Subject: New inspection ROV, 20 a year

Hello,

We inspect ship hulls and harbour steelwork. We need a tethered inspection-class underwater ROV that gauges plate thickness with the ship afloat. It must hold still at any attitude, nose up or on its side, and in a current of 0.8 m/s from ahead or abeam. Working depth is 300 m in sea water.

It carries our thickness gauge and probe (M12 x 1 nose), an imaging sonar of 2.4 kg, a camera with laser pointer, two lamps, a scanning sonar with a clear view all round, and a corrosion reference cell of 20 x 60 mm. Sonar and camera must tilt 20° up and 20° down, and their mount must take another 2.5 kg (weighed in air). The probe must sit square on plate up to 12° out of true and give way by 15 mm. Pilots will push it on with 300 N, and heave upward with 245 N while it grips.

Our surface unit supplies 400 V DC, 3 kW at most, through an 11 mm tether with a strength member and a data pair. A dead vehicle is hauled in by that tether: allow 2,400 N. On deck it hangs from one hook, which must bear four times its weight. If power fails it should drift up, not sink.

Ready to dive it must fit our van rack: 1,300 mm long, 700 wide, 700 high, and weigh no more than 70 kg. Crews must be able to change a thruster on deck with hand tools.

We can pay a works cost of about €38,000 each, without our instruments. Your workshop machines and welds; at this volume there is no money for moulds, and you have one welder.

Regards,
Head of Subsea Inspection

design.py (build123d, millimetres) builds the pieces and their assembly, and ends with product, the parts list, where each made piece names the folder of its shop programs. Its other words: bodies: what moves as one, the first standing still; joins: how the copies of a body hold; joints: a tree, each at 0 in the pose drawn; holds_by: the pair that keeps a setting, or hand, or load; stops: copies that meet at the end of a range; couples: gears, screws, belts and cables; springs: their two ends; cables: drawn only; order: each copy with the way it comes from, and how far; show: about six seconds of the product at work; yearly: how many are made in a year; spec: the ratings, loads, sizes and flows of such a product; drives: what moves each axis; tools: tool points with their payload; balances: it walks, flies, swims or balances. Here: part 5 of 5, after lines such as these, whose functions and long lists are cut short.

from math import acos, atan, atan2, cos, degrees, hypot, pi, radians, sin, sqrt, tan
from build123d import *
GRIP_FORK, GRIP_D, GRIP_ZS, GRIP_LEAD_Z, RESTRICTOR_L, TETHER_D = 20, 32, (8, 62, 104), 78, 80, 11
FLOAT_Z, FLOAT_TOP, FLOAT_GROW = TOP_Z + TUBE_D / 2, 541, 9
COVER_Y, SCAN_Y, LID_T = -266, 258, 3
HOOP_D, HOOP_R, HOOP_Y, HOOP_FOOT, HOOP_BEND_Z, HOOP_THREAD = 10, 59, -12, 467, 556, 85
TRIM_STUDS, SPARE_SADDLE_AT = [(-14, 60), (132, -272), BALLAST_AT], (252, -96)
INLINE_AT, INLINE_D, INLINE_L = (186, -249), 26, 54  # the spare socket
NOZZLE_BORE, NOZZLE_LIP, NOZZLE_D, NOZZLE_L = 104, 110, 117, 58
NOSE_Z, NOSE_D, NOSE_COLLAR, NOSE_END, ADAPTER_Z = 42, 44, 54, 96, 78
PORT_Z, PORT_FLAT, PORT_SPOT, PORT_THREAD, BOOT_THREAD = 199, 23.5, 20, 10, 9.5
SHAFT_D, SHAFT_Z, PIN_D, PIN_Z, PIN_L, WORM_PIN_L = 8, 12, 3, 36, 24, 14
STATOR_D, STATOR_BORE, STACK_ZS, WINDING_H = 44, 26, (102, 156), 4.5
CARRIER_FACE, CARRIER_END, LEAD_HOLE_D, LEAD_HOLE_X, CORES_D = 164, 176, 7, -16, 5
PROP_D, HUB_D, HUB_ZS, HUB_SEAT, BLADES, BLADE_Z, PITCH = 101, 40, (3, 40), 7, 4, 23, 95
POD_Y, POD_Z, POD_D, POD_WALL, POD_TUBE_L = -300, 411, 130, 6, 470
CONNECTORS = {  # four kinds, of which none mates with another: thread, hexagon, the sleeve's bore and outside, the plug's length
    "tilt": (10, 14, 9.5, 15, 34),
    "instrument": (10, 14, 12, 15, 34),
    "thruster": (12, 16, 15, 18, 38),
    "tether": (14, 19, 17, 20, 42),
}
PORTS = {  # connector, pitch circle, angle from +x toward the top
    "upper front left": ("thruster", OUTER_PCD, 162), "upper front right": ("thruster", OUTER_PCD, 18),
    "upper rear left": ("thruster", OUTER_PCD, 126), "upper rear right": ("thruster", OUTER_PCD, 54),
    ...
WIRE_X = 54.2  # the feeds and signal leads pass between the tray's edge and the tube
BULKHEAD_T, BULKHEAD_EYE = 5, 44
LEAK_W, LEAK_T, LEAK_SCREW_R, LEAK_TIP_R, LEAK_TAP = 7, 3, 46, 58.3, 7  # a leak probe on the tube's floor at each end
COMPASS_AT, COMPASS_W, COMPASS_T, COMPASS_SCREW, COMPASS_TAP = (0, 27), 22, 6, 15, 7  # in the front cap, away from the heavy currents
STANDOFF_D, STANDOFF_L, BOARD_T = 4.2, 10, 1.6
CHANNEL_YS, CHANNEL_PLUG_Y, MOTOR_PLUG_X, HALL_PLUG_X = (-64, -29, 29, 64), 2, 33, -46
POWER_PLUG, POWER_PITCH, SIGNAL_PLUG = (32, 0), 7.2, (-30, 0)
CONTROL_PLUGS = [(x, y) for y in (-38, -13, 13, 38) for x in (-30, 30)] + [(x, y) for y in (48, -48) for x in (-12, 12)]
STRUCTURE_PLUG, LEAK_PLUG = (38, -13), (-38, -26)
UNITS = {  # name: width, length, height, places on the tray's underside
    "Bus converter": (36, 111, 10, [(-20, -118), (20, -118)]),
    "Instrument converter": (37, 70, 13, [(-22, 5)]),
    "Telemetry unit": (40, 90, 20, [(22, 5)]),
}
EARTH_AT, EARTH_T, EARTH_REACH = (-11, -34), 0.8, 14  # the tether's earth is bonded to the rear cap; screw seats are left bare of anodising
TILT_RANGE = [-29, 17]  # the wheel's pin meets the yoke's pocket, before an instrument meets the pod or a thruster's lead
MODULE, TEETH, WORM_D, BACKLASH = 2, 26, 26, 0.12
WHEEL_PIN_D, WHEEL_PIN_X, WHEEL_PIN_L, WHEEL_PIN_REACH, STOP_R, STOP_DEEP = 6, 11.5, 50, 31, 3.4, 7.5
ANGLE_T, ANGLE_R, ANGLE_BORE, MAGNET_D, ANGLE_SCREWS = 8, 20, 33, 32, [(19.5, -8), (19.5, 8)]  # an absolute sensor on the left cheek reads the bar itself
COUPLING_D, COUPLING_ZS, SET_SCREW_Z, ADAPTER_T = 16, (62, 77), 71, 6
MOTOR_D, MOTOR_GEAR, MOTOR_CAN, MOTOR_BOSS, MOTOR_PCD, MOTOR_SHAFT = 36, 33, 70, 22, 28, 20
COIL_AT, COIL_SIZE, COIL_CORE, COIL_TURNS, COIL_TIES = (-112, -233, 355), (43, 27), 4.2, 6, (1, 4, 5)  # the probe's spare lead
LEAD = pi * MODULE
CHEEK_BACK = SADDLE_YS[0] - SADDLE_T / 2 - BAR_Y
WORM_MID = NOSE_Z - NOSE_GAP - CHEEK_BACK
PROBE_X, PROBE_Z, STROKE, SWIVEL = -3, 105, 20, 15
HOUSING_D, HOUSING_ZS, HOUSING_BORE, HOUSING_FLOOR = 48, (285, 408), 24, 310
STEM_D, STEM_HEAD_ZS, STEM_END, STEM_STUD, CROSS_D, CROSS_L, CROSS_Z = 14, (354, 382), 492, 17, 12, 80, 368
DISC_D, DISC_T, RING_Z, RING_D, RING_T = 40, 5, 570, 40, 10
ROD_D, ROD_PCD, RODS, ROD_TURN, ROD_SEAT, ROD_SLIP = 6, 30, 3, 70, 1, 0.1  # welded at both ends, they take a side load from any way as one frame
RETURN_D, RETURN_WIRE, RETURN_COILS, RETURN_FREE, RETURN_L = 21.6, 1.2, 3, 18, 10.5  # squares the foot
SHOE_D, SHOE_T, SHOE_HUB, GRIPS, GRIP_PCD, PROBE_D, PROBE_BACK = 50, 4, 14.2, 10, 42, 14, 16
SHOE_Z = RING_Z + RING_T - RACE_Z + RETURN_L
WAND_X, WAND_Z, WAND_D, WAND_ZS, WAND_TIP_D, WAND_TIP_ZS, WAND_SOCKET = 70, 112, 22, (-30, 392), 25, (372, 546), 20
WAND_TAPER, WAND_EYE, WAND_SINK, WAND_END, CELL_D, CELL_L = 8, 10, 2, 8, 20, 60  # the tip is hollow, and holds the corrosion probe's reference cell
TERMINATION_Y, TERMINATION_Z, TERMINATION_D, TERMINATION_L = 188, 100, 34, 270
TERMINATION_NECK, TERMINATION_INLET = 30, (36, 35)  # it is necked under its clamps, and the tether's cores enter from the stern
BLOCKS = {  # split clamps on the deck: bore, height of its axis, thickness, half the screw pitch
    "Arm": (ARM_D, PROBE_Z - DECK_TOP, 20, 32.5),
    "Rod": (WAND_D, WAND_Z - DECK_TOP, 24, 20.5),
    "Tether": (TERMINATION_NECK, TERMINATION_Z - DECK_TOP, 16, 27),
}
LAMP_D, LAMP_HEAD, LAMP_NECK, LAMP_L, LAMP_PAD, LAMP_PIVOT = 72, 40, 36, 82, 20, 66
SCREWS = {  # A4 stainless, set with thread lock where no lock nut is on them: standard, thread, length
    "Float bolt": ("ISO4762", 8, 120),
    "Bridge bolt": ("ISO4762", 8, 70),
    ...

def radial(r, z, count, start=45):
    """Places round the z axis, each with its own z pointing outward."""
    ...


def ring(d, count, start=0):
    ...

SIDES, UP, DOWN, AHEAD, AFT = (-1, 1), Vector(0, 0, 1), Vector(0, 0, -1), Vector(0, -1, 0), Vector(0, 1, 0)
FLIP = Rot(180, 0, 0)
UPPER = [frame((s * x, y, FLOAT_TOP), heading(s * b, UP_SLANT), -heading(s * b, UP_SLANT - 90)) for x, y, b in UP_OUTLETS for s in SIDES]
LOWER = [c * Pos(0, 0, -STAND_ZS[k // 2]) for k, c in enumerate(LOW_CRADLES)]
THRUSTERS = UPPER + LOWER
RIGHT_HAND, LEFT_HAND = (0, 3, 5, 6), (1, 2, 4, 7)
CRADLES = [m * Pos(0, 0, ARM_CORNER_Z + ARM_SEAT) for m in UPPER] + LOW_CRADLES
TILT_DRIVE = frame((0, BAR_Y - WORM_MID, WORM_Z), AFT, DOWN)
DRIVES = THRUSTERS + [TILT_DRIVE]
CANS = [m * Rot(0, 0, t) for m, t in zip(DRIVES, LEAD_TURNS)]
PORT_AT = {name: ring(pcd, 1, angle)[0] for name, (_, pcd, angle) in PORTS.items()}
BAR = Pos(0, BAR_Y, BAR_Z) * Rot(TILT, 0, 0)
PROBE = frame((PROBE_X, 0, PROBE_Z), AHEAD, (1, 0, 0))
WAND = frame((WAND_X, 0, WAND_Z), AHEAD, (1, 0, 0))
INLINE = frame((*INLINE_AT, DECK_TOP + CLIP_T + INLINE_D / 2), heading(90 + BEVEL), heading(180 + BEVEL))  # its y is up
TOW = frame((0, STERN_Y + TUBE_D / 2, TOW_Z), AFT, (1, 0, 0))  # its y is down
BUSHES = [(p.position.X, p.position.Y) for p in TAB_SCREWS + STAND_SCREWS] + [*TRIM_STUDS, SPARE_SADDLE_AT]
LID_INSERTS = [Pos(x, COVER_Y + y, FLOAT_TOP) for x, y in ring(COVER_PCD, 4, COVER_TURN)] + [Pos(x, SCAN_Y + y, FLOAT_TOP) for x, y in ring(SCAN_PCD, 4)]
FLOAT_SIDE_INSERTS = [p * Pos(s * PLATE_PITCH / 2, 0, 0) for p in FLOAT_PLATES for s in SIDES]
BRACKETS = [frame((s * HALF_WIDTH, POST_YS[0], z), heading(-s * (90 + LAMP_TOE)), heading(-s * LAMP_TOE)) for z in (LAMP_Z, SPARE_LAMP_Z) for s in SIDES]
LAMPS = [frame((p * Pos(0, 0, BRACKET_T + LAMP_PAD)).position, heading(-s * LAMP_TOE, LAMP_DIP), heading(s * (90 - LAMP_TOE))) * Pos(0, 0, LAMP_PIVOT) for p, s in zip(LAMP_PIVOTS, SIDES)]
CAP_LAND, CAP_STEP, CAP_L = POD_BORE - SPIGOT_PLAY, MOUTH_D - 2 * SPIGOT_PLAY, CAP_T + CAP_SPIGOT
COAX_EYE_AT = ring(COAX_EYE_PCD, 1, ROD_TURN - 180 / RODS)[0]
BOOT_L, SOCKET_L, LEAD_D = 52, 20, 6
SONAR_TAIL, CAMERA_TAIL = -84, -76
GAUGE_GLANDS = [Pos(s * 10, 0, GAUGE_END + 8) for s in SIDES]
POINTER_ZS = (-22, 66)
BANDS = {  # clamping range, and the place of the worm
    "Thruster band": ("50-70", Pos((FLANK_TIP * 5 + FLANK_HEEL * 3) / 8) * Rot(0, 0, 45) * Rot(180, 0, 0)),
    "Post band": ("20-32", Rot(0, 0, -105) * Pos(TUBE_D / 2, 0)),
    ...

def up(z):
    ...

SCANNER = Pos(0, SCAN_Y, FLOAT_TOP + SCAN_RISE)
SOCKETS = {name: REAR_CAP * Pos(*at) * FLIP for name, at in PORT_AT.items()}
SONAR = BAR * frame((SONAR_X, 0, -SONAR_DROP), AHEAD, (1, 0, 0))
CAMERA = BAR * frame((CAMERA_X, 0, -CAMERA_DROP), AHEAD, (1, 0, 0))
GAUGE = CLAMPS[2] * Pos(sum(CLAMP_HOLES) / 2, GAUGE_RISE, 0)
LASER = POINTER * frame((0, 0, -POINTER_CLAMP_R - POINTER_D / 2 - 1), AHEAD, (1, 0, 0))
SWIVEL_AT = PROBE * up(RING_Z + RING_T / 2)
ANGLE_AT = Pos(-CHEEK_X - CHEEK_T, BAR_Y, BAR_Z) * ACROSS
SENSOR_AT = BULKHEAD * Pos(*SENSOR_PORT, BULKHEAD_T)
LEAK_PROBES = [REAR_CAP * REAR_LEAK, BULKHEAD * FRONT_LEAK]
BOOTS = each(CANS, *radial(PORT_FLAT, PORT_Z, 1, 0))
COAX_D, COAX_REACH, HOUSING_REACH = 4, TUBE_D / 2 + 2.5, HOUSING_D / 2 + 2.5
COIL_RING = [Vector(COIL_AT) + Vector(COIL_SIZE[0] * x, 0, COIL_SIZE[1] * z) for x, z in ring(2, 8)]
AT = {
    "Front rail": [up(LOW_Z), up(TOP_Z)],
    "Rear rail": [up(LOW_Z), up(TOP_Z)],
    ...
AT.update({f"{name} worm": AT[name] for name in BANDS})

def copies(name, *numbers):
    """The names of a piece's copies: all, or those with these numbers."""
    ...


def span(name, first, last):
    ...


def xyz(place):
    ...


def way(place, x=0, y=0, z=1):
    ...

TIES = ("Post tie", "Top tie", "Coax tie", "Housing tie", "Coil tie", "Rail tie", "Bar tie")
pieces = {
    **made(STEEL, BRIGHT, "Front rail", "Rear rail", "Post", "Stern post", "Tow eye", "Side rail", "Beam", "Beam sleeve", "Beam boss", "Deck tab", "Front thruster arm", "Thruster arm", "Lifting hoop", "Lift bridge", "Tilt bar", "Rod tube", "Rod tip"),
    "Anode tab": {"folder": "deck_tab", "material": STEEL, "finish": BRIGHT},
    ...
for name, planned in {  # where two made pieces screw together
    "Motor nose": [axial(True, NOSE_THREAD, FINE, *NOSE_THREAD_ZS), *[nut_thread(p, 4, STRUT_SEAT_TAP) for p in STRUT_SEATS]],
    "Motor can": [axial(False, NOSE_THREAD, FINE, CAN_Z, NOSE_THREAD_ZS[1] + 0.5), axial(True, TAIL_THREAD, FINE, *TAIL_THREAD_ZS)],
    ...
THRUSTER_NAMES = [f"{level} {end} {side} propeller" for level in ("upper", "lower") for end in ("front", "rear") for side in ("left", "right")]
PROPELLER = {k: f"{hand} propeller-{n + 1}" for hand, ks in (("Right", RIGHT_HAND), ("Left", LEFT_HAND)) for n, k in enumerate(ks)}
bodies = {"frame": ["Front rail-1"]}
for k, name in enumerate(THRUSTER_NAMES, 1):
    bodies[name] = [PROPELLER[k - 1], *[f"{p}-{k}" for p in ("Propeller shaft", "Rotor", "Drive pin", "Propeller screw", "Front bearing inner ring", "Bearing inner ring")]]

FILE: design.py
bodies["worm"] = ["Worm-1", "Worm shaft-1", "Worm pin-1", "Thrust washer-1", "Front bearing inner ring-9", "Coupling screw-1", "Tilt motor shaft-1"]
bodies["tilt bar"] = [c for p in (
    "Tilt bar", "Bar plug", "Worm wheel", "Wheel pin", "Angle magnet", "Instrument clamp", "Clamp screw", "Shear screw", "Instrument screw", "Imaging sonar", "Sonar band", "Sonar band worm", "Camera", "Camera port",
    "Camera band", "Camera band worm", "Gauge", "Gauge cap", "Gauge end", "Pointer clamp", "Pointer set screw", "Pointer screw", "Laser pointer", "Bar tie", "Coil tie") for c in copies(p)]
bodies["probe slide"] = [c for p in ("Stem", "Cross pin", "Cross pin screw", "Probe disc", "Coax grommet", "Stem nut", "Probe rod", "Gimbal ring", "Gimbal race", "Return spring") for c in copies(p)]
bodies["probe head"] = [c for p in ("Gimbal ball", "Probe", "Probe membrane", "Probe foot", "Grip stud") for c in copies(p)]

DECK_INSERT_NUMBERS = range(len(LID_INSERTS + FLOAT_SIDE_INSERTS) + 1, len(AT["Insert"]) + 1)
joins = []


def join(how, firsts, seconds):
    """Pairs copies one to one, or all of them with a single copy."""
    firsts, seconds = ([c] if isinstance(c, str) else c for c in (firsts, seconds))
    count = max(len(firsts), len(seconds))
    joins.extend([firsts[k * len(firsts) // count], seconds[k * len(seconds) // count], how] for k in range(count))


join("weld", copies("Front rail"), copies("Rear rail"))
for level in (1, 2):
    join("weld", copies("Post"), [f"Front rail-{level}", f"Rear rail-{level}"])
    join("weld", copies("Post", level, level + 2), f"Side rail-{level}")
    join("weld", ["Front rail-2", "Rear rail-2", f"Front thruster arm-{level}", f"Thruster arm-{level}", *copies("Beam sleeve")[level - 1::2], *copies("Beam boss")[level - 1::2]], f"Beam-{level}")
join("weld", copies("Deck tab", 1, 2, 3, 4, 7, 8), "Front rail-1")
join("weld", copies("Deck tab", 5, 6), "Rear rail-1")
join("weld", copies("Rear rail") + ["Tow eye-1", "Anode tab-1"], "Stern post-1")
for end in ("Probe disc-1", "Gimbal ring-1"):
    join("weld", copies("Probe rod"), end)
join("glue", span("Insert", 1, 16), "Float-1")
join("glue", copies("Deck bush") + copies("Insert", *DECK_INSERT_NUMBERS) + copies("Sole"), "Deck-1")
join("glue", copies("Cradle liner"), copies("Cradle"))
join("glue", copies("Heat pad"), copies("Heat rail"))
join("glue", copies("Stator"), span("Motor can", 1, 8))
join("glue", copies("Bearing carrier"), span("Motor can", 1, 8))
join("glue", copies("Trim stud"), [f"Deck bush-{BUSHES.index(at) + 1}" for at in TRIM_STUDS])  # thread lock, as on the next two
join("glue", copies("Saddle stud"), copies("Beam boss"))
join("glue", copies("Propeller screw"), copies("Propeller shaft"))
join("glue", copies("Rotor"), copies("Propeller shaft"))
join("glue", ["Motor adapter-1", "Front bearing outer ring-9"], "Motor nose-9")  # nose and gear motor are changed as one cartridge
join("glue", "Angle magnet-1", "Tilt bar-1")
join("glue", "Rod tip-1", ["Rod tube-1", "Reference cell-1"])
join("press", copies("Shaft seal"), copies("Motor nose"))
for pressed in (span("Front bearing inner ring", 1, 8), copies("Bearing inner ring"), copies("Drive pin")):
    join("press", pressed, copies("Propeller shaft"))
join("press", ["Front bearing inner ring-9", "Worm pin-1"], "Worm shaft-1")
join("press", "Worm pin-1", "Worm-1")
join("press", copies("Bar plug"), "Tilt bar-1")
join("press", copies("Lead grommet"), copies("Bearing carrier"))
join("press", "Coax grommet-1", "Probe disc-1")
join("press", "Wheel pin-1", ["Worm wheel-1", "Tilt bar-1"])
join("press", copies("Case dowel"), "Gear case-1")
join("press", "Gimbal race-1", "Gimbal ring-1")
join("press", copies("Standoff"), "Tray-1")
for plugs, sockets in (("Tilt plug", "Tilt socket"), ("Lead plug", "Bulkhead socket"), ("Thruster plug", "Thruster socket"), ("Tether plug", "Tether socket"), ("Sensor plug", "Sensor socket")):
    join("press", copies(plugs), copies(sockets))  # pushed on by hand and held by its threaded sleeve
join("clamp", copies("Thruster band"), span("Motor can", 1, 8))
join("clamp", copies("Thruster band"), copies("Cradle"))
join("clamp", copies("Post band"), copies("Lamp bracket"))
join("clamp", copies("Post band"), copies("Post", 1, 2, 1, 2))
join("clamp", copies("Arm band") + copies("Arm cap"), "Arm tube-1")
join("clamp", "Arm tube-1", "Plunger housing-1")
join("clamp", copies("Rod cap"), "Rod tube-1")
join("clamp", copies("Tether cap"), "Tether termination-1")
join("clamp", copies("Lower saddle") + ["Tilt carrier-1"], "Pod tube-1")
join("clamp", "Tilt carrier-1", "Motor nose-9")
join("clamp", copies("Instrument clamp"), "Tilt bar-1")
join("clamp", ["Sonar band-1", "Camera band-1", "Socket clip-1"], ["Imaging sonar-1", "Camera-1", "Spare socket-1"])
join("tie", span("Post tie", 1, 12), copies("Post"))
join("tie", span("Post tie", 13, 14), "Stern post-1")
join("tie", "Housing tie-1", "Plunger housing-1")
join("tie", copies("Coax tie"), "Front rail-1")
join("tie", copies("Top tie"), "Front rail-2")
join("tie", span("Rail tie", 1, 4), "Rear rail-1")
join("tie", span("Rail tie", 5, 6), "Rear rail-2")
join("tie", copies("Bar tie"), "Tilt bar-1")


def step(names, direction=None, travel=60):
    names = [names] if isinstance(names, str) else names
    return {"put": names} if direction is None else {"put": names, "from": xyz(direction), "travel": travel}


def driven(name, *numbers, travel=None):
    """Screws, inserts and fittings go in along their own axes, those that are parallel in one step. A negative travel comes from below."""
    ways = {}
    for k in numbers or range(1, len(AT[name]) + 1):
        ways.setdefault(tuple(round(v, 4) + 0 for v in way(AT[name][k - 1])), []).append(f"{name}-{k}")
    travel = travel or (SCREWS[name][2] + 4 if name in SCREWS else 24)
    return [step(names, Vector(direction) * (1 if travel > 0 else -1), abs(travel)) for direction, names in ways.items()]


def routed(names, *moves):
    return {"put": [names] if isinstance(names, str) else names, "path": [xyz(m) for m in moves]}


def wrapped(name, how):
    return {"put": copies(name), "in_place": how}


def banded(name):
    # A clamp is opened, laid round the work and drawn shut; its worm never leaves the strap
    return [wrapped(name, "opened"), *[step(f"{name} worm-{k}", way(p * BANDS[name][1], 1, 0, 0), 6) for k, p in enumerate(AT[name], 1)]]


def group(name, *steps):
    return {"group": name, "steps": list(steps)}


def bearing(name, k):
    return [f"{name} inner ring-{k}", f"{name} outer ring-{k}"]


def closing(k):
    """Ring, O-ring, tail cap and anode, which close a can."""
    tail = Vector(way(DRIVES[k - 1]))
    return [step(f"Seam ring-{k}", tail, 25), step(f"Tail O-ring-{k}", tail, 20), step(f"Tail cap-{k}", tail, 25), step(f"Anode-{k}", tail, 10)]


def thruster(k):
    tail, four = Vector(way(THRUSTERS[k - 1])), range(4 * k - 3, 4 * k + 1)
    return group(
        f"thruster {k}",
        step(f"Motor can-{k}"), step(f"Bearing carrier-{k}", -tail, 105), step(f"Lead grommet-{k}", tail, 14),
        step([f"Stator-{k}", *copies("Winding", 2 * k - 1, 2 * k)], -tail, 90),
        group(f"rotor {k}", step(f"Propeller shaft-{k}"), step(f"Rotor-{k}", tail, 80), step(bearing("Bearing", k), tail, 12), step(bearing("Front bearing", k), -tail, 52)),
        step(f"@rotor {k}", -tail, 100),
        group(f"nose {k}", step(f"Motor nose-{k}"), step(f"Nose O-ring-{k}", tail, 10), step(f"Wave washer-{k}", tail, 46)),
        step(f"@nose {k}", -tail, 90), step(f"Shaft seal-{k}", -tail, 42), *closing(k),
        *driven("Drive pin", k, travel=PIN_L), *driven("Nozzle strut", *four), step(PROPELLER[k - 1], -tail, 35), *driven("Propeller screw", k),
        step(f"Nozzle-{k}", -tail, 62), *driven("Nozzle screw", *four),
    )


RIGHT = Vector(1, 0, 0)
order = [
    # Cage
    step("Front rail-1"), step("Rear rail-1", AFT), step(copies("Deck tab"), UP, 30), step(copies("Post") + ["Stern post-1"], UP), step(copies("Side rail"), UP, 130), step("Tow eye-1", AFT, 20), step("Anode tab-1", AHEAD, 20),
    group("top frame", step("Front rail-2"), step(copies("Beam"), AFT, 40), step("Rear rail-2", AFT), step(copies("Beam sleeve") + copies("Beam boss"), UP, 30), step(copies("Front thruster arm") + copies("Thruster arm"), DOWN)),
    step("@top frame", UP),
    *[step(f"Cradle-{k}", way(CRADLES[k - 1], -1, 0, 0), 30) for k in range(1, 5)], *driven("Upper cradle screw"), *driven("Cradle liner", *range(1, 9), travel=-8),
    # Deck
    group(
        "deck",
        step("Deck-1"), step(copies("Deck bush") + copies("Deck sleeve"), DOWN), *driven("Insert", *DECK_INSERT_NUMBERS), step(copies("Sole"), DOWN, 10), *driven("Deck plate"), *driven("Bumper"), *driven("Plate screw", *range(9, len(AT["Plate screw"]) + 1)),
        step(copies("Thruster stand") + ["Spare saddle-1"], UP), step(copies("Screw sleeve"), UP, 20), *driven("Deck screw", *range(9, 18)), step(span("Cradle", 5, 8), UP), *driven("Lower cradle screw"), *driven("Cradle liner", *range(9, 17), travel=-8),
        *[step(names, UP, 20) for names in (copies("Trim stud"), *copies("Trim weight"), copies("Trim washer"), copies("Trim nut"))],
        group("spare socket", step(["Spare socket-1", "Dummy plug-1"]), step("Socket clip-1", way(INLINE), INLINE_L)), step("@spare socket", UP, 40), *driven("Clip screw"),
        step([c for name in BLOCKS for c in copies(f"{name} block")], UP), *driven("Block bolt"),
    ),
    step("@deck", DOWN, 200), *driven("Deck screw", *range(1, 9)),
    step(["Arm tube-1", "Rod tube-1", "Tether termination-1"], UP), step([c for name in BLOCKS for c in copies(f"{name} cap")], UP),
    routed(copies("Block screw"), UP * 50, AHEAD * 600), *driven("Anode", 11),
    *driven("Cage anode"), *driven("Anode bolt"), *driven("Anode nut"),
    # Pod
    group(
        "pod",
        step("Rear cap-1"), step(copies("Cap O-ring", 3, 4), AHEAD, 30), *driven("Vent plug"), *driven("Anode", 10), *[s for name in ("Tilt", "Bulkhead", "Thruster", "Tether") for s in driven(f"{name} socket")],
        *[s for name in ("lock washer", "lug", "screw") for s in driven(f"Earth {name}")], *driven("Leak probe", 1), *driven("Leak probe screw", 1),
        group(
            "tray",
            step("Tray-1"), step(span("Standoff", 1, 12), DOWN, 15), step(span("Standoff", 13, 16), UP, 15),
            step(copies("Heat rail"), DOWN, 20), *driven("Heat rail screw"), step("Heat pad-1", -RIGHT, 10), step("Heat pad-2", RIGHT, 10),
            group("bulkhead", step("Tray bulkhead-1"), *driven("Sensor socket"), *driven("Leak probe", 2), *driven("Leak probe screw", 2)), step("@bulkhead", AHEAD, 10), *driven("Bulkhead screw"),
        ),
        step("@tray", AHEAD), *driven("Tray screw"),
        step([c for name in UNITS for c in copies(name)], DOWN), *driven("Unit screw"),
        step(copies("Driver board"), UP), step("Control board-1", DOWN), *driven("Board screw"),
        step("Pod tube-1", AHEAD, POD_TUBE_L), *driven("Sensor plug"),
        group("front cap", step("Front cap-1"), step(copies("Cap O-ring", 1, 2), AFT, 30), *driven("Depth sensor"), *driven("Compass"), *driven("Compass screw")),
        step("@front cap", AHEAD), *driven("Cap screw"),
    ),
    step(copies("Saddle stud"), DOWN, 20), step(copies("Upper saddle"), DOWN, 100), routed("@pod", DOWN * 110, AHEAD * 600), step(copies("Lower saddle"), DOWN, 100),
    # Tilt unit
    group(
        "tilt drive",
        step("Tilt carrier-1"),
        group(
            "tilt motor",
            step("Motor nose-9"), step("Nose O-ring-9", AFT, 10),
            group("gear motor", step(["Tilt gearbox-1", "Tilt motor-1", "Tilt motor shaft-1"]), step("Motor adapter-1", AHEAD, 30), *driven("Adapter screw"), step("Thrust washer-1", AHEAD, 20), step("Worm shaft-1", AHEAD, 20), *driven("Coupling screw"), step(bearing("Front bearing", 9), AHEAD, 85)),
            step("@gear motor", AFT, 120), step("Shaft seal-9", AHEAD, 75), step("Motor can-9", AFT, 125), *closing(9), *driven("Lead boot", 9),
            step("Worm-1", AHEAD, 65), *driven("Worm pin"),
        ),
        group("bar", step("Gear case-1"), *driven("Case dowel"), step("Worm wheel-1", AHEAD), step("Tilt bar-1", RIGHT, 300), *driven("Wheel pin", travel=WHEEL_PIN_L),
              step(["Angle sensor-1", "Angle magnet-1"], -RIGHT, 250), *driven("Angle sensor screw")),
        step("@bar", AHEAD, 20), {**step("@tilt motor", AFT, 105), "lead": LEAD, "at": xyz(TILT_DRIVE)},  # the worm is screwed into mesh
        step("Worm yoke-1", AHEAD, 25), *driven("Cheek screw"), *driven("Pinch screw"), *driven("Grease plug"),
        group("pointer", step("Pointer clamp-1"), step("Laser pointer-1", way(LASER, 0, -1, 0), 20), *driven("Pointer screw")),
        group("sonar", step("Instrument clamp-1"), step("Imaging sonar-1", way(SONAR, 0, -1, 0), 40), *driven("Instrument screw", 1, 2), *banded("Sonar band")),
        group("camera", step("Instrument clamp-2"), step(["Camera-1", "Camera port-1"], way(CAMERA, 0, -1, 0), 40), *driven("Instrument screw", 3, 4), *banded("Camera band")),
        group("gauge", step("Instrument clamp-3"), step(["Gauge-1", "Gauge cap-1", "Gauge end-1"], way(GAUGE, 0, 1, 0), 40), *driven("Instrument screw", 5, 6)),
        step("@pointer", RIGHT, 240), step("@camera", RIGHT, 200), step("@sonar", -RIGHT, 260), step("@gauge", -RIGHT, 130),
        *driven("Pointer set screw"), *driven("Shear screw", travel=14), *driven("Clamp screw"), *driven("Bar plug"),
    ),
    routed("@tilt drive", DOWN * 32, AHEAD * 450), step(copies("Saddle washer"), DOWN, 20), step(copies("Saddle nut"), DOWN, 20),
    # Float
    group(
        "float",
        step("Float-1"), *driven("Insert", *range(1, 17)), step(copies("Float sleeve"), UP, 100), *driven("Float plate"), *driven("Plate screw", *range(1, 9)), step("Top cover-1", UP),
        group("scanner", step("Scanner base-1"), step("Scanning sonar-1", DOWN, 140), *driven("Scanner screw")),
        step("@scanner", UP), *driven("Lid screw"), *driven("Base screw"),
        group("hoop", step("Lifting hoop-1"), step(copies("Hoop nut"), DOWN, 90), step(copies("Hoop washer"), DOWN, 90)),
        step("@hoop", UP, 90), step(copies("Hoop sleeve"), DOWN, 100), step("Lift bridge-1", DOWN), step(copies("Hoop lock nut"), DOWN, 30),
    ),
    step(copies("Bridge pillar"), UP), step("@float", UP, 120), *driven("Float washer"), *driven("Float bolt"), routed(copies("Float nut", 1, 2), DOWN * 20, AHEAD * 150), routed(copies("Float nut", 3, 4), DOWN * 20, AFT * 100), *driven("Bridge bolt"),
    # Thrusters
    *[thruster(k) for k in range(1, 9)],
    *[routed(f"@thruster {k}", *[Vector(way(m, *v)) * n for v, n in (((0, 0, -1), 85), ((-1, 0, 0), 35), ((0, 0, -1), 260))]) for k, m in enumerate(UPPER, 1)],
    *[step(f"@thruster {k}", way(m, 0, 0, -1), 480) for k, m in enumerate(LOWER, 5)],
    wrapped("Thruster band", "opened"), *[step(f"Thruster band worm-{k}", way(CRADLES[(k - 1) // 2]), 300) for k in range(1, 17)],  # the worms come on their straps
    *driven("Lead boot", *range(1, 9), travel=11),  # they are fitted on the bench with their leads, and bend aside on the way in

    # Probe, rod, lamps and leads
    group(
        "probe holder",
        step("Plunger housing-1"), step("Plunger spring-1", AHEAD, 105), step("Stem-1", AHEAD), *driven("Cross pin", travel=70), *driven("Cross pin screw", travel=24), step("Nose cone-1", AHEAD, 120),
        group("probe head", step("Gimbal ring-1"), step(copies("Probe rod"), AFT, 10), step("Probe disc-1", AFT, 10)),
        step("@probe head", AHEAD, 30), step("Stem nut-1", AHEAD, 95), step(["Gimbal race-1", "Gimbal ball-1"], AHEAD, 15),  # a socket reaches the nut through the empty ring
        routed(["Probe-1", "Probe membrane-1"], AFT * 30, Vector(way(PROBE * Rot(0, 0, ROD_TURN + 180 / RODS), 1, 0, 0)) * 40),
        step("Return spring-1", AHEAD, 20), step("Probe foot-1", AHEAD, 20), step(copies("Grip stud"), AHEAD, 10), step("Coax grommet-1", AHEAD, 10),
    ),
    step("@probe holder", AHEAD), *banded("Arm band"), group("rod tip", step("Rod tip-1"), step("Reference cell-1", AFT, 180)), step("@rod tip", AHEAD, 30),
    *[group(f"lamp {k}", step(f"Lamp bracket-{k}"), step([f"Lamp-{k}", f"Lamp reflector-{k}"], way(BRACKETS[k - 1]), 30), *driven("Lamp screw", k)) for k in (1, 2)],
    *[step(f"@lamp {k}", way(BRACKETS[k - 1], 1, 0, 0), 150) for k in (1, 2)], *[step(f"Lamp bracket-{k}", way(BRACKETS[k - 1], 1, 0, 0), 150) for k in (3, 4)], *banded("Post band"),
    routed(copies("Lead plug") + copies("Thruster plug") + ["Tilt plug-1", "Tether plug-1"], AFT * 25, DOWN * 110, RIGHT * 80, AFT * 200),
    step(["Tether grip-1", "Bend restrictor-1"], AFT), *driven("Tow bolt"), *driven("Tow nut"), *[wrapped(name, "tied") for name in TIES],
]


def lead(d, finish, *corners):
    """A cable along corners, each rounded as widely as its neighbours allow. A corner on a moving body is (body, point)."""
    hosts, points = zip(*[c if isinstance(c, tuple) and isinstance(c[0], str) else ("frame", c) for c in corners])
    points = [Vector(p) for p in points]
    legs = [b - a for a, b in zip(points, points[1:])]
    ways = [v.normalized() for v in legs]
    halves = [0, *[radians(a.get_angle(b)) / 2 for a, b in zip(ways, ways[1:])], 0]
    shares = [0.94 if a == b else 0.3 for a, b in zip(hosts, hosts[1:])]  # a leg between two bodies is left free to flex
    room = [share * v.length / max(tan(a) + tan(b), 0.01) for share, v, a, b in zip(shares, legs, halves, halves[1:])]
    through = [(hosts[0], points[0], ways[0])]
    for k in range(1, len(legs)):
        r, a, b, half = min(room[k - 1], room[k], 25 * d), ways[k - 1], ways[k], halves[k]
        middle = [(hosts[k], points[k] + (b - a).normalized() * r * (1 / cos(half) - 1), (a + b).normalized())] if half > pi / 10 else []
        ends = [(hosts[k], points[k] - a * r * tan(half), a), (hosts[k], points[k] + b * r * tan(half), b)]
        through += [ends[0], *middle, ends[1]] if r * half > d / 2 else [(hosts[k], points[k], (a + b).normalized())]
    return {"d": d, "finish": finish, "through": [[host, xyz(p), xyz(v)] for host, p, v in through + [(hosts[-1], points[-1], ways[-1])]]}


def leaving(place, z, run):
    """The first two corners of a cable that leaves a fitting along its axis."""
    return [(place * up(z)).position, (place * up(z + run)).position]


def plug(port, run):
    """Those of one of the pod's leads."""
    return leaving(SOCKETS[port], SOCKET_L + CONNECTORS[PORTS[port][0]][-1], run)


def on(body, *points):
    return [(body, p) for p in points]


def mirrored(s, *points):
    return [(s * x, y, z) for x, y, z in points]


BLUE, YELLOW, RUBBER = "#1f5fb4 plastic", "#e3d41c plastic", "black rubber"
LANE_X, LANE_Z, LANE_YS = 285.8, 416, (-163.2, -156.8)  # where the leads lie in their ties
COIL = [  # its turns twist once round each other
    COIL_RING[k % 8] + (COIL_RING[k % 8] - Vector(COIL_AT)).normalized() * x + AFT * y for k, (x, y) in enumerate(ring(2 * COIL_CORE, 8 * COIL_TURNS, 90))
]
GLANDS = [AT["Gauge end"][0] * g for g in GAUGE_GLANDS]
DISC_EYE = AT["Probe disc"][0] * Pos(*COAX_EYE_AT)
PROBE_TAIL = [*on("probe slide", (DISC_EYE * up(DISC_T + 14)).position), *on("probe head", *leaving(AT["Probe"][0] * FLIP, PROBE_BACK, 12)[::-1])]
LEAK_LEADS = [leaving(p * Pos(0, -LEAK_W), LEAK_T, 12) for p in LEAK_PROBES]


def boot(k, run):
    return leaving(BOOTS[k], BOOT_L, run)[::-1]


def side_leads(s):
    k, (front, rear), x, z = (s + 1) // 2, LANE_YS, LANE_X, LANE_Z
    deck, side = ((215, -243, 64), "left") if s < 0 else ((178, -205, 64), "right")
    fork = plug("lamps", 54) if s > 0 else [(7, 299, 404)]  # a moulded Y
    return [
        lead(LEAD_D, BLUE, *plug(f"upper front {side}", 22), *mirrored(s, (88, 266, 398), (215, 222, 398), (x + 6.4, 186, z - 3.2), (x + 6.4, -88, z - 3.2)), *boot(k, 18)),
        lead(LEAD_D, BLUE, *plug(f"upper rear {side}", 48), *mirrored(s, (62, 300, 392), (128, 300, 330)), *boot(k + 2, 30)),
        lead(LEAD_D, BLUE, *plug(f"lower front {side}", 25), *mirrored(s, (92, 266, 384), (205, 212, 384), (x, 176, z + 3.2), (x, front, z + 3.2), (x - 1.6, front, 390), (x - 2.4, front + 0.6, 66), deck), *boot(k + 4, 25)),
        lead(LEAD_D, BLUE, *plug(f"lower rear {side}", 20), *mirrored(s, (76, 268, 358), (x - 1.6, 241, 356), (x - 1.6, 241, 66)), *boot(k + 6, 24)),
        lead(LEAD_D, RUBBER, *fork, (7, 300, 368), *mirrored(s, (84, 290, 370), (195, 200, 370), (x, 168, z - 3.2), (x, rear, z - 3.2), (x - 1.6, rear, 386), (x - 1.6, rear, 180)), *leaving(LAMPS[k] * FLIP, LAMP_L + 12, 27)[::-1]),
    ]


def pod_wire(d, finish, port, *corners, aside=0):
    """From the back of a socket, straight through the rear cap, and on."""
    place = SOCKETS[port] * FLIP * Pos(aside, 0)
    return lead(d, finish, *leaving(place, 10, CAP_L - 10), (place * up(CAP_L + 15)).position, *corners)


def over_tray(port, rise):
    """The corners by which a thruster's wire passes between the tray's lugs to its upper side."""
    x, z = PORT_AT[port]
    return [(0.6 * x, 100, POD_Z + rise)] if z > 0 else [(0.3 * x, 138, POD_Z - 18), (0.3 * x, 137, POD_Z + rise)]


def terminal(board_place, at, rise):
    """The last two corners of a wire that goes down into a plug on a board."""
    return leaving(board_place * Pos(*at), BOARD_T + 10, rise)[::-1]


DRIVERS, CONTROL = AT["Driver board"], AT["Control board"][0]
MOTOR_PLUGS, HALL_PLUGS = ([(b, (x, y + CHANNEL_PLUG_Y)) for b in DRIVERS for y in CHANNEL_YS] for x in (MOTOR_PLUG_X, HALL_PLUG_X))
THRUSTER_PORTS = [f"{level} {end} {side}" for side in ("right", "left") for end in ("front", "rear") for level in ("upper", "lower")]
INSTRUMENT_PORTS = ("lamps", "lamps", "tilt", "scanner", "camera", "gauge", "sonar")  # in the order of the control board's sockets
MOTOR_TAIL = ADAPTER_Z + ADAPTER_T + MOTOR_GEAR + MOTOR_CAN
FEEDS = [(-34, -48, DRIVERS[0], 1), (-28, -56, DRIVERS[0], -1), (8, -64, DRIVERS[1], 1), (14, -72, DRIVERS[1], -1)]  # x at the converter, y at the tray's edge, board, pole
#   400 V, 10 A: tether, grip, termination, the pod's one large socket, two bus converters and the instrument converter, each with its fuse; its earth goes to the rear cap.
#   The stop button and the insulation monitor in the surface unit cut it, and so all drives.
#   Everything at full power would draw 3760 W, 9.4 A, which this feed bears. The controller reads the bridges' shunts and holds the eight to 2700 W together, so that the vehicle takes 3000 W at most.
#   48 V, 2 x 36 A: each bus converter feeds one driver board by two 6 mm2 cores. A board has four fused three-phase bridges, 8 A rated and 15 A peak in a phase; its plugs bear 16 A, the wet-mate pins 20 A.
#   A bridge draws 9 A from the bus at full power; peak torque is given below 1500 rpm only, so that a converter never sees more than 36 A.
#   24 V, 6 A: the instrument converter, straight from 400 V, so that control and telemetry outlive a bus converter's trip; by way of the control board and its self-resetting fuses. 12 V, 5 V and 3.3 V are made on the boards.
#   Each thruster, with its Hall sensors: one bridge, a phase cable and a Hall cable in the pod, a blue lead, its boot. Each Hall supply has its own fuse and blocking diode.
#   The tilt motor: the control board's H-bridge, 24 V, held to 1.25 A. The bar's angle sensor: 5 V and an analogue input, by the same lead, whose plug and socket fit no others.
#   Lamps and spare socket: the control board's two dimmers, 24 V, 2 A each. Sonars: 24 V and RS-485. Gauge: 24 V and an RS-422 port of its own. Camera and laser: 24 V, video to the telemetry unit.
#   The five instrument sockets have fused 24 V on pin 1 and its return on pin 2 (the second lamp on 7 and 8, which no other lead uses), so that a swapped lead does no harm. Probe: the yellow coax to the gauge.
#   Corrosion potential, by proximity: the reference cell, by the scanner's lead, against the hull, by a core of the tether that is clamped to it at the surface. An isolated input of the control board reads between the two.
#   Depth sensor, compass and attitude sensor: the control board's I2C bus. Leak probes: two cores each, to an input; at a leak the surface unit cuts the 400 V.
cables = [
    *side_leads(-1), *side_leads(1),
    lead(LEAD_D, BLUE, *leaving(INLINE, INLINE_L, 34), (274, -150, 82), (272, -128, 122), (278, -149, 160)),  # a moulded Y on the right lamp's lead
    lead(4, RUBBER, *plug("scanner", 14), (SCANNER * FLIP * up(36)).position),
    lead(4, RUBBER, (WAND * up(WAND_TIP_ZS[1] - WAND_END - CELL_L)).position, *leaving(WAND, WAND_ZS[0], -60), (50, 150, 136), (30, 290, 134), (20, 327, 122), (20, 327, 250), (14, 312, 330), (-2, 308, 450), (0, 262, 462), (0, SCAN_Y, FLOAT_TOP - 36)),  # a moulded Y on the scanner's lead
    lead(LEAD_D, RUBBER, *plug("tilt", 38), (10, 282, 300), (80, 90, 262), *boot(8, 34)),
    lead(4, RUBBER, *leaving(ANGLE_AT * Pos(0, 0, -ANGLE_T / 2) * Rot(0, 90, 0), CHEEK_BACK - 0.5, 30), (-32, -40, 326), (30, 70, 322), (62, 140, 272)),  # a moulded Y on the tilt motor's lead
    lead(TETHER_D, YELLOW, *leaving(AT["Bend restrictor"][0], RESTRICTOR_L, 60)),
    lead(8, RUBBER, *leaving(TOW * radial(0, GRIP_LEAD_Z, 1, 90)[0], GRIP_D / 2 + 8, 30), (24, 335, 246), (24, 335, 112), (40, 290, TERMINATION_Z), *leaving(AT["Tether termination"][0] * radial(0, TERMINATION_INLET[0], 1, 0)[0], TERMINATION_INLET[1], 24)[::-1]),
    lead(8, RUBBER, *plug("tether", 26), (0, 276, 270), (166, TERMINATION_Y + 8, 236), *leaving(AT["Tether termination"][0], TERMINATION_L / 2, 28)[::-1]),
    lead(LEAD_D, RUBBER, *plug("sonar", 42), (-18, 286, 322), (-70, 170, 322), (-76, 120, 236), *on("tilt bar", *leaving(SONAR * FLIP, 22 - SONAR_TAIL, 30)[::-1])),
    lead(LEAD_D, BLUE, *plug("camera", 42), (22, 286, 328), (104, 170, 330), (122, 115, 248), *on("tilt bar", *leaving(CAMERA * FLIP, 22 - CAMERA_TAIL, 30)[::-1])),
    lead(4, RUBBER, *on("tilt bar", *leaving(LASER * FLIP, -POINTER_ZS[0], 16), (52, -112, 300), (62, -58, 296), *leaving(CAMERA * FLIP * Pos(-3, -3), 22 - CAMERA_TAIL, 34)[::-1])),
    lead(
        LEAD_D, RUBBER, *plug("gauge", 38), (-76, 282, 346), (-185, 175, 352), (-268, 110, 411), (-276, -172, 411), (-276.5, -173, 386), (-276, -176, 318), (-258, -232, 298),
        *on("tilt bar", (-160, -222, 304), (-104, -218, 332), (-96, -180, 362), *leaving(GLANDS[1], 0, 36)[::-1]),
    ),
    lead(
        COAX_D, YELLOW, *on("tilt bar", *leaving(GLANDS[0], 0, 22), (-114, -196, 346), (-110, -224, 334), (-80, -230, 333), *COIL, (-66, -244, 362), (-96, -250, 350), (-166, -244, 314)),
        (-266, -218, 290), (-270, -160, 300), (-290.6, -150, 268), (-290.6, -157, 240), (-290.6, -155, 100), (-279, -165, 77),
        *[(p * Pos(COAX_REACH, 0, z)).position for p, zs in zip(AT["Coax tie"], ((-24, 24), (-20,), (30,))) for z in zs], (-44, -300, 100),
        *leaving(AT["Housing tie"][0] * Pos(HOUSING_REACH, 0), -22, 44), (22, -432, 148),
        *on("probe slide", (DISC_EYE * up(-22)).position), *PROBE_TAIL,
    ),
    lead(7, RUBBER, *on("probe slide", (DISC_EYE * up(DISC_T + 3)).position), *PROBE_TAIL),  # spiral guard on the coax
    # Inside the cans
    *[lead(4.5, "red plastic", *[(c * Pos(x, 0, z)).position for x, z in ((PORT_FLAT, PORT_Z), (-1, PORT_Z), (LEAD_HOLE_X, 183), (LEAD_HOLE_X, CARRIER_END), (LEAD_HOLE_X, STACK_ZS[1] + WINDING_H))]) for c in CANS[:8]],
    lead(3, RUBBER, *[(CANS[8] * Pos(x, 0, z)).position for x, z in ((PORT_FLAT, PORT_Z), (2, PORT_Z), (2, MOTOR_TAIL - 0.5))]),
    # Inside the pod
    *[pod_wire(4.5, "red plastic", port, *over_tray(port, 36), *terminal(*MOTOR_PLUGS[k], 22), aside=-1) for k, port in enumerate(THRUSTER_PORTS)],
    *[pod_wire(1.6, "grey plastic", port, *over_tray(port, 30), *terminal(*HALL_PLUGS[k], 16), aside=2.5) for k, port in enumerate(THRUSTER_PORTS)],
    *[pod_wire(3, "grey plastic", port, (PORT_AT[port][0], 134, POD_Z - 42), *terminal(CONTROL, CONTROL_PLUGS[k], 14)) for k, port in enumerate(INSTRUMENT_PORTS)],
    *[pod_wire(3, finish, "tether", (x, y, POD_Z - 42), (x, y, z)) for finish, x, y, z in (("orange plastic", 20, 84, 392), ("orange plastic", -20, 84, 392), ("orange plastic", 26, -34, 389), ("white plastic", -22, -34, 382))],
    pod_wire(1.6, "violet plastic", "tether", (-14, 134, POD_Z - 46), (-24, -170, POD_Z - 46), *terminal(CONTROL, STRUCTURE_PLUG, 10), aside=-2.5),
    lead(1.6, "grey plastic", *LEAK_LEADS[0], (18, -180, POD_Z - 50), *terminal(CONTROL * Pos(0, 2), LEAK_PLUG, 10)),
    lead(1.6, "grey plastic", *LEAK_LEADS[1], *terminal(CONTROL * Pos(0, -2), LEAK_PLUG, 10)),
    pod_wire(2.5, "green plastic", "tether", (22, 138, 366), *leaving(AT["Earth lug"][0] * Pos(0, 0, 2.1) * Rot(90, 0, 0), EARTH_REACH, 18)[::-1], aside=2.5),
    *[lead(4, "red plastic" if pole > 0 else "black plastic", (x, 2.5, 397), (x, -13, 397), (x, -13, 366), (-40, y, 372.5), (-WIRE_X, y, 395), (-WIRE_X, y, 425), (-41, y, 440), *terminal(b, (POWER_PLUG[0], pole * POWER_PITCH / 2), 21)) for x, y, b, pole in FEEDS],
    *[lead(3, "grey plastic", *terminal(CONTROL, at, 14)[::-1], (44, y - 14, 384), (WIRE_X, y, 396), (WIRE_X, y, 420), *terminal(b, SIGNAL_PLUG, 16)) for at, y, b in zip(CONTROL_PLUGS[8:], (-52, -66), DRIVERS)],
    *[lead(3, "grey plastic", (x, y, 396), (x, y - 12, 396), (x, y - 12, 370), *terminal(CONTROL, at, 13)) for x, y, at in ((32, -100, CONTROL_PLUGS[7]), (-32, -110, CONTROL_PLUGS[10]))],
    lead(3, "grey plastic", (SENSOR_AT * up(-BULKHEAD_T)).position, *terminal(CONTROL, CONTROL_PLUGS[11], 13)),
    # A turn of slack lets the front cap out far enough to reach the sensor plug
    lead(2.5, "grey plastic", *leaving(AT["Depth sensor"][0], 24, 9), (-18, -249, POD_Z + 5), (-18, -268, POD_Z + 5), *[(x, -268 - k / 3, POD_Z + z) for k, (x, z) in enumerate(ring(48, 8, 225))], (-32, -271, 396), (-20, -271, 378), (-6, -271, 378)),
    lead(2, "grey plastic", (AT["Compass"][0] * up(COMPASS_T)).position, (0, -267, 438), (30, -267, 432), (35, -276, 402), (20, -271, 378), (6, -271, 378)),
]

product = {
    "name": "Eight-thruster inspection ROV with thickness probe",
    "yearly": 20,
    "balances": True,
    "pieces": pieces,
    "bodies": bodies,
    "joins": joins,
    "joints": [
        *[{"name": name, "type": "hinge", "on": "frame", "moves": name, "at": xyz(m * up(BLADE_Z)), "axis": way(m)} for name, m in zip(THRUSTER_NAMES, THRUSTERS)],
        {"name": "tilt", "type": "hinge", "on": "frame", "moves": "tilt bar", "at": xyz(BAR), "axis": [1, 0, 0], "range": TILT_RANGE},
        {"name": "worm", "type": "hinge", "on": "frame", "moves": "worm", "at": xyz(TILT_DRIVE * up(WORM_MID)), "axis": xyz(AFT)},
        {"name": "probe slide", "type": "slide", "on": "frame", "moves": "probe slide", "at": xyz(PROBE * up(CROSS_Z)), "axis": xyz(AFT), "range": [0, STROKE]},
        {"name": "gimbal", "type": "ball", "on": "probe slide", "moves": "probe head", "at": xyz(SWIVEL_AT), "axis": xyz(AHEAD), "range": [-SWIVEL, SWIVEL], "holds_by": ["Return spring-1", "Probe foot-1"]},  # its turn is limited only by the coax
    ],
    "stops": [{"joint": "probe slide", "at": end, "between": ["Cross pin-1", "Plunger housing-1"]} for end in (0, STROKE)]
    + [{"joint": "tilt", "at": end, "between": ["Wheel pin-1", "Worm yoke-1"]} for end in TILT_RANGE],
    "couples": [{"follows": "worm", "drive": "tilt", "ratio": -TEETH, "between": ["Worm-1", "Worm wheel-1"]}],
    "springs": [
        {"copy": "Plunger spring-1", "from": ["frame", xyz(PROBE * up(HOUSING_FLOOR))], "to": ["probe slide", xyz(PROBE * up(STEM_HEAD_ZS[0]))]},
        {"copy": "Return spring-1", "from": ["probe slide", xyz(PROBE * up(SHOE_Z - RETURN_L))], "to": ["probe head", xyz(PROBE * up(SHOE_Z))]},
    ],
    "drives": [
        *[{"joint": name, "by": [f"Stator-{k}", f"Rotor-{k}"], "rated": 1.05, "peak": 2, "speed": 18000} for k, name in enumerate(THRUSTER_NAMES, 1)],
        {"joint": "tilt", "by": ["Tilt gearbox-1", "Tilt motor shaft-1"], "rated": 5, "peak": 6.4, "speed": 28},  # at its current limit, 1 N m x 26 x 0.37 to 0.5 = 10 to 13 N m, and 7 against the thrust washer; the worm locks itself
    ],
    "tools": [{"on": "Tilt bar-1", "at": xyz(SONAR), "payload_kg": 2.5}],
    "cables": cables,
    "order": order,
    "show": [
        {"move": {**{name: 1080 * (1 if k in RIGHT_HAND else -1) for k, name in enumerate(THRUSTER_NAMES)}, "tilt": TILT_RANGE[0]}, "seconds": 2},
        {"move": {**{name: 2160 * (1 if k in RIGHT_HAND else -1) for k, name in enumerate(THRUSTER_NAMES)}, "tilt": TILT_RANGE[1]}, "seconds": 2},
        {"move": {**{name: 2880 * (1 if k in RIGHT_HAND else -1) for k, name in enumerate(THRUSTER_NAMES)}, "probe slide": STROKE, "gimbal.tilt": 10}, "seconds": 1.2},
        {"move": {**{name: 2160 * (1 if k in RIGHT_HAND else -1) for k, name in enumerate(THRUSTER_NAMES)}, "probe slide": 0, "gimbal.tilt": 0, "tilt": 0}, "seconds": 1.2},
    ],
    "spec": {
        "grams": 64000,
        "volts": 400,
        "watts": 3000,
        "loads": [
            {"on": "Lifting hoop-1", "newtons": 2511, "way": xyz(UP), "at": [0, HOOP_Y, HOOP_BEND_Z + HOOP_R]},  # four times its weight
            {"on": "Tether grip-1", "newtons": 2400, "way": xyz(AFT), "at": xyz(TOW * up(GRIP_ZS[2]))},  # a dead vehicle is hauled in by its tether
            {"on": "Probe foot-1", "newtons": 300, "way": xyz(AFT), "at": xyz(PROBE * up(SHOE_Z + SHOE_T))},  # full thrust against a hull
            {"on": "Gimbal ring-1", "newtons": 245, "way": xyz(UP), "at": xyz(SWIVEL_AT)},  # full heave while the foot grips
        ],
        "flows": [{"of": "water", "in": xyz(THRUSTERS[4] * Pos(0, 36, NOZZLE_L - 2)), "out": xyz(THRUSTERS[4] * Pos(0, 36, 2)), "bore": 15}],
    },
}
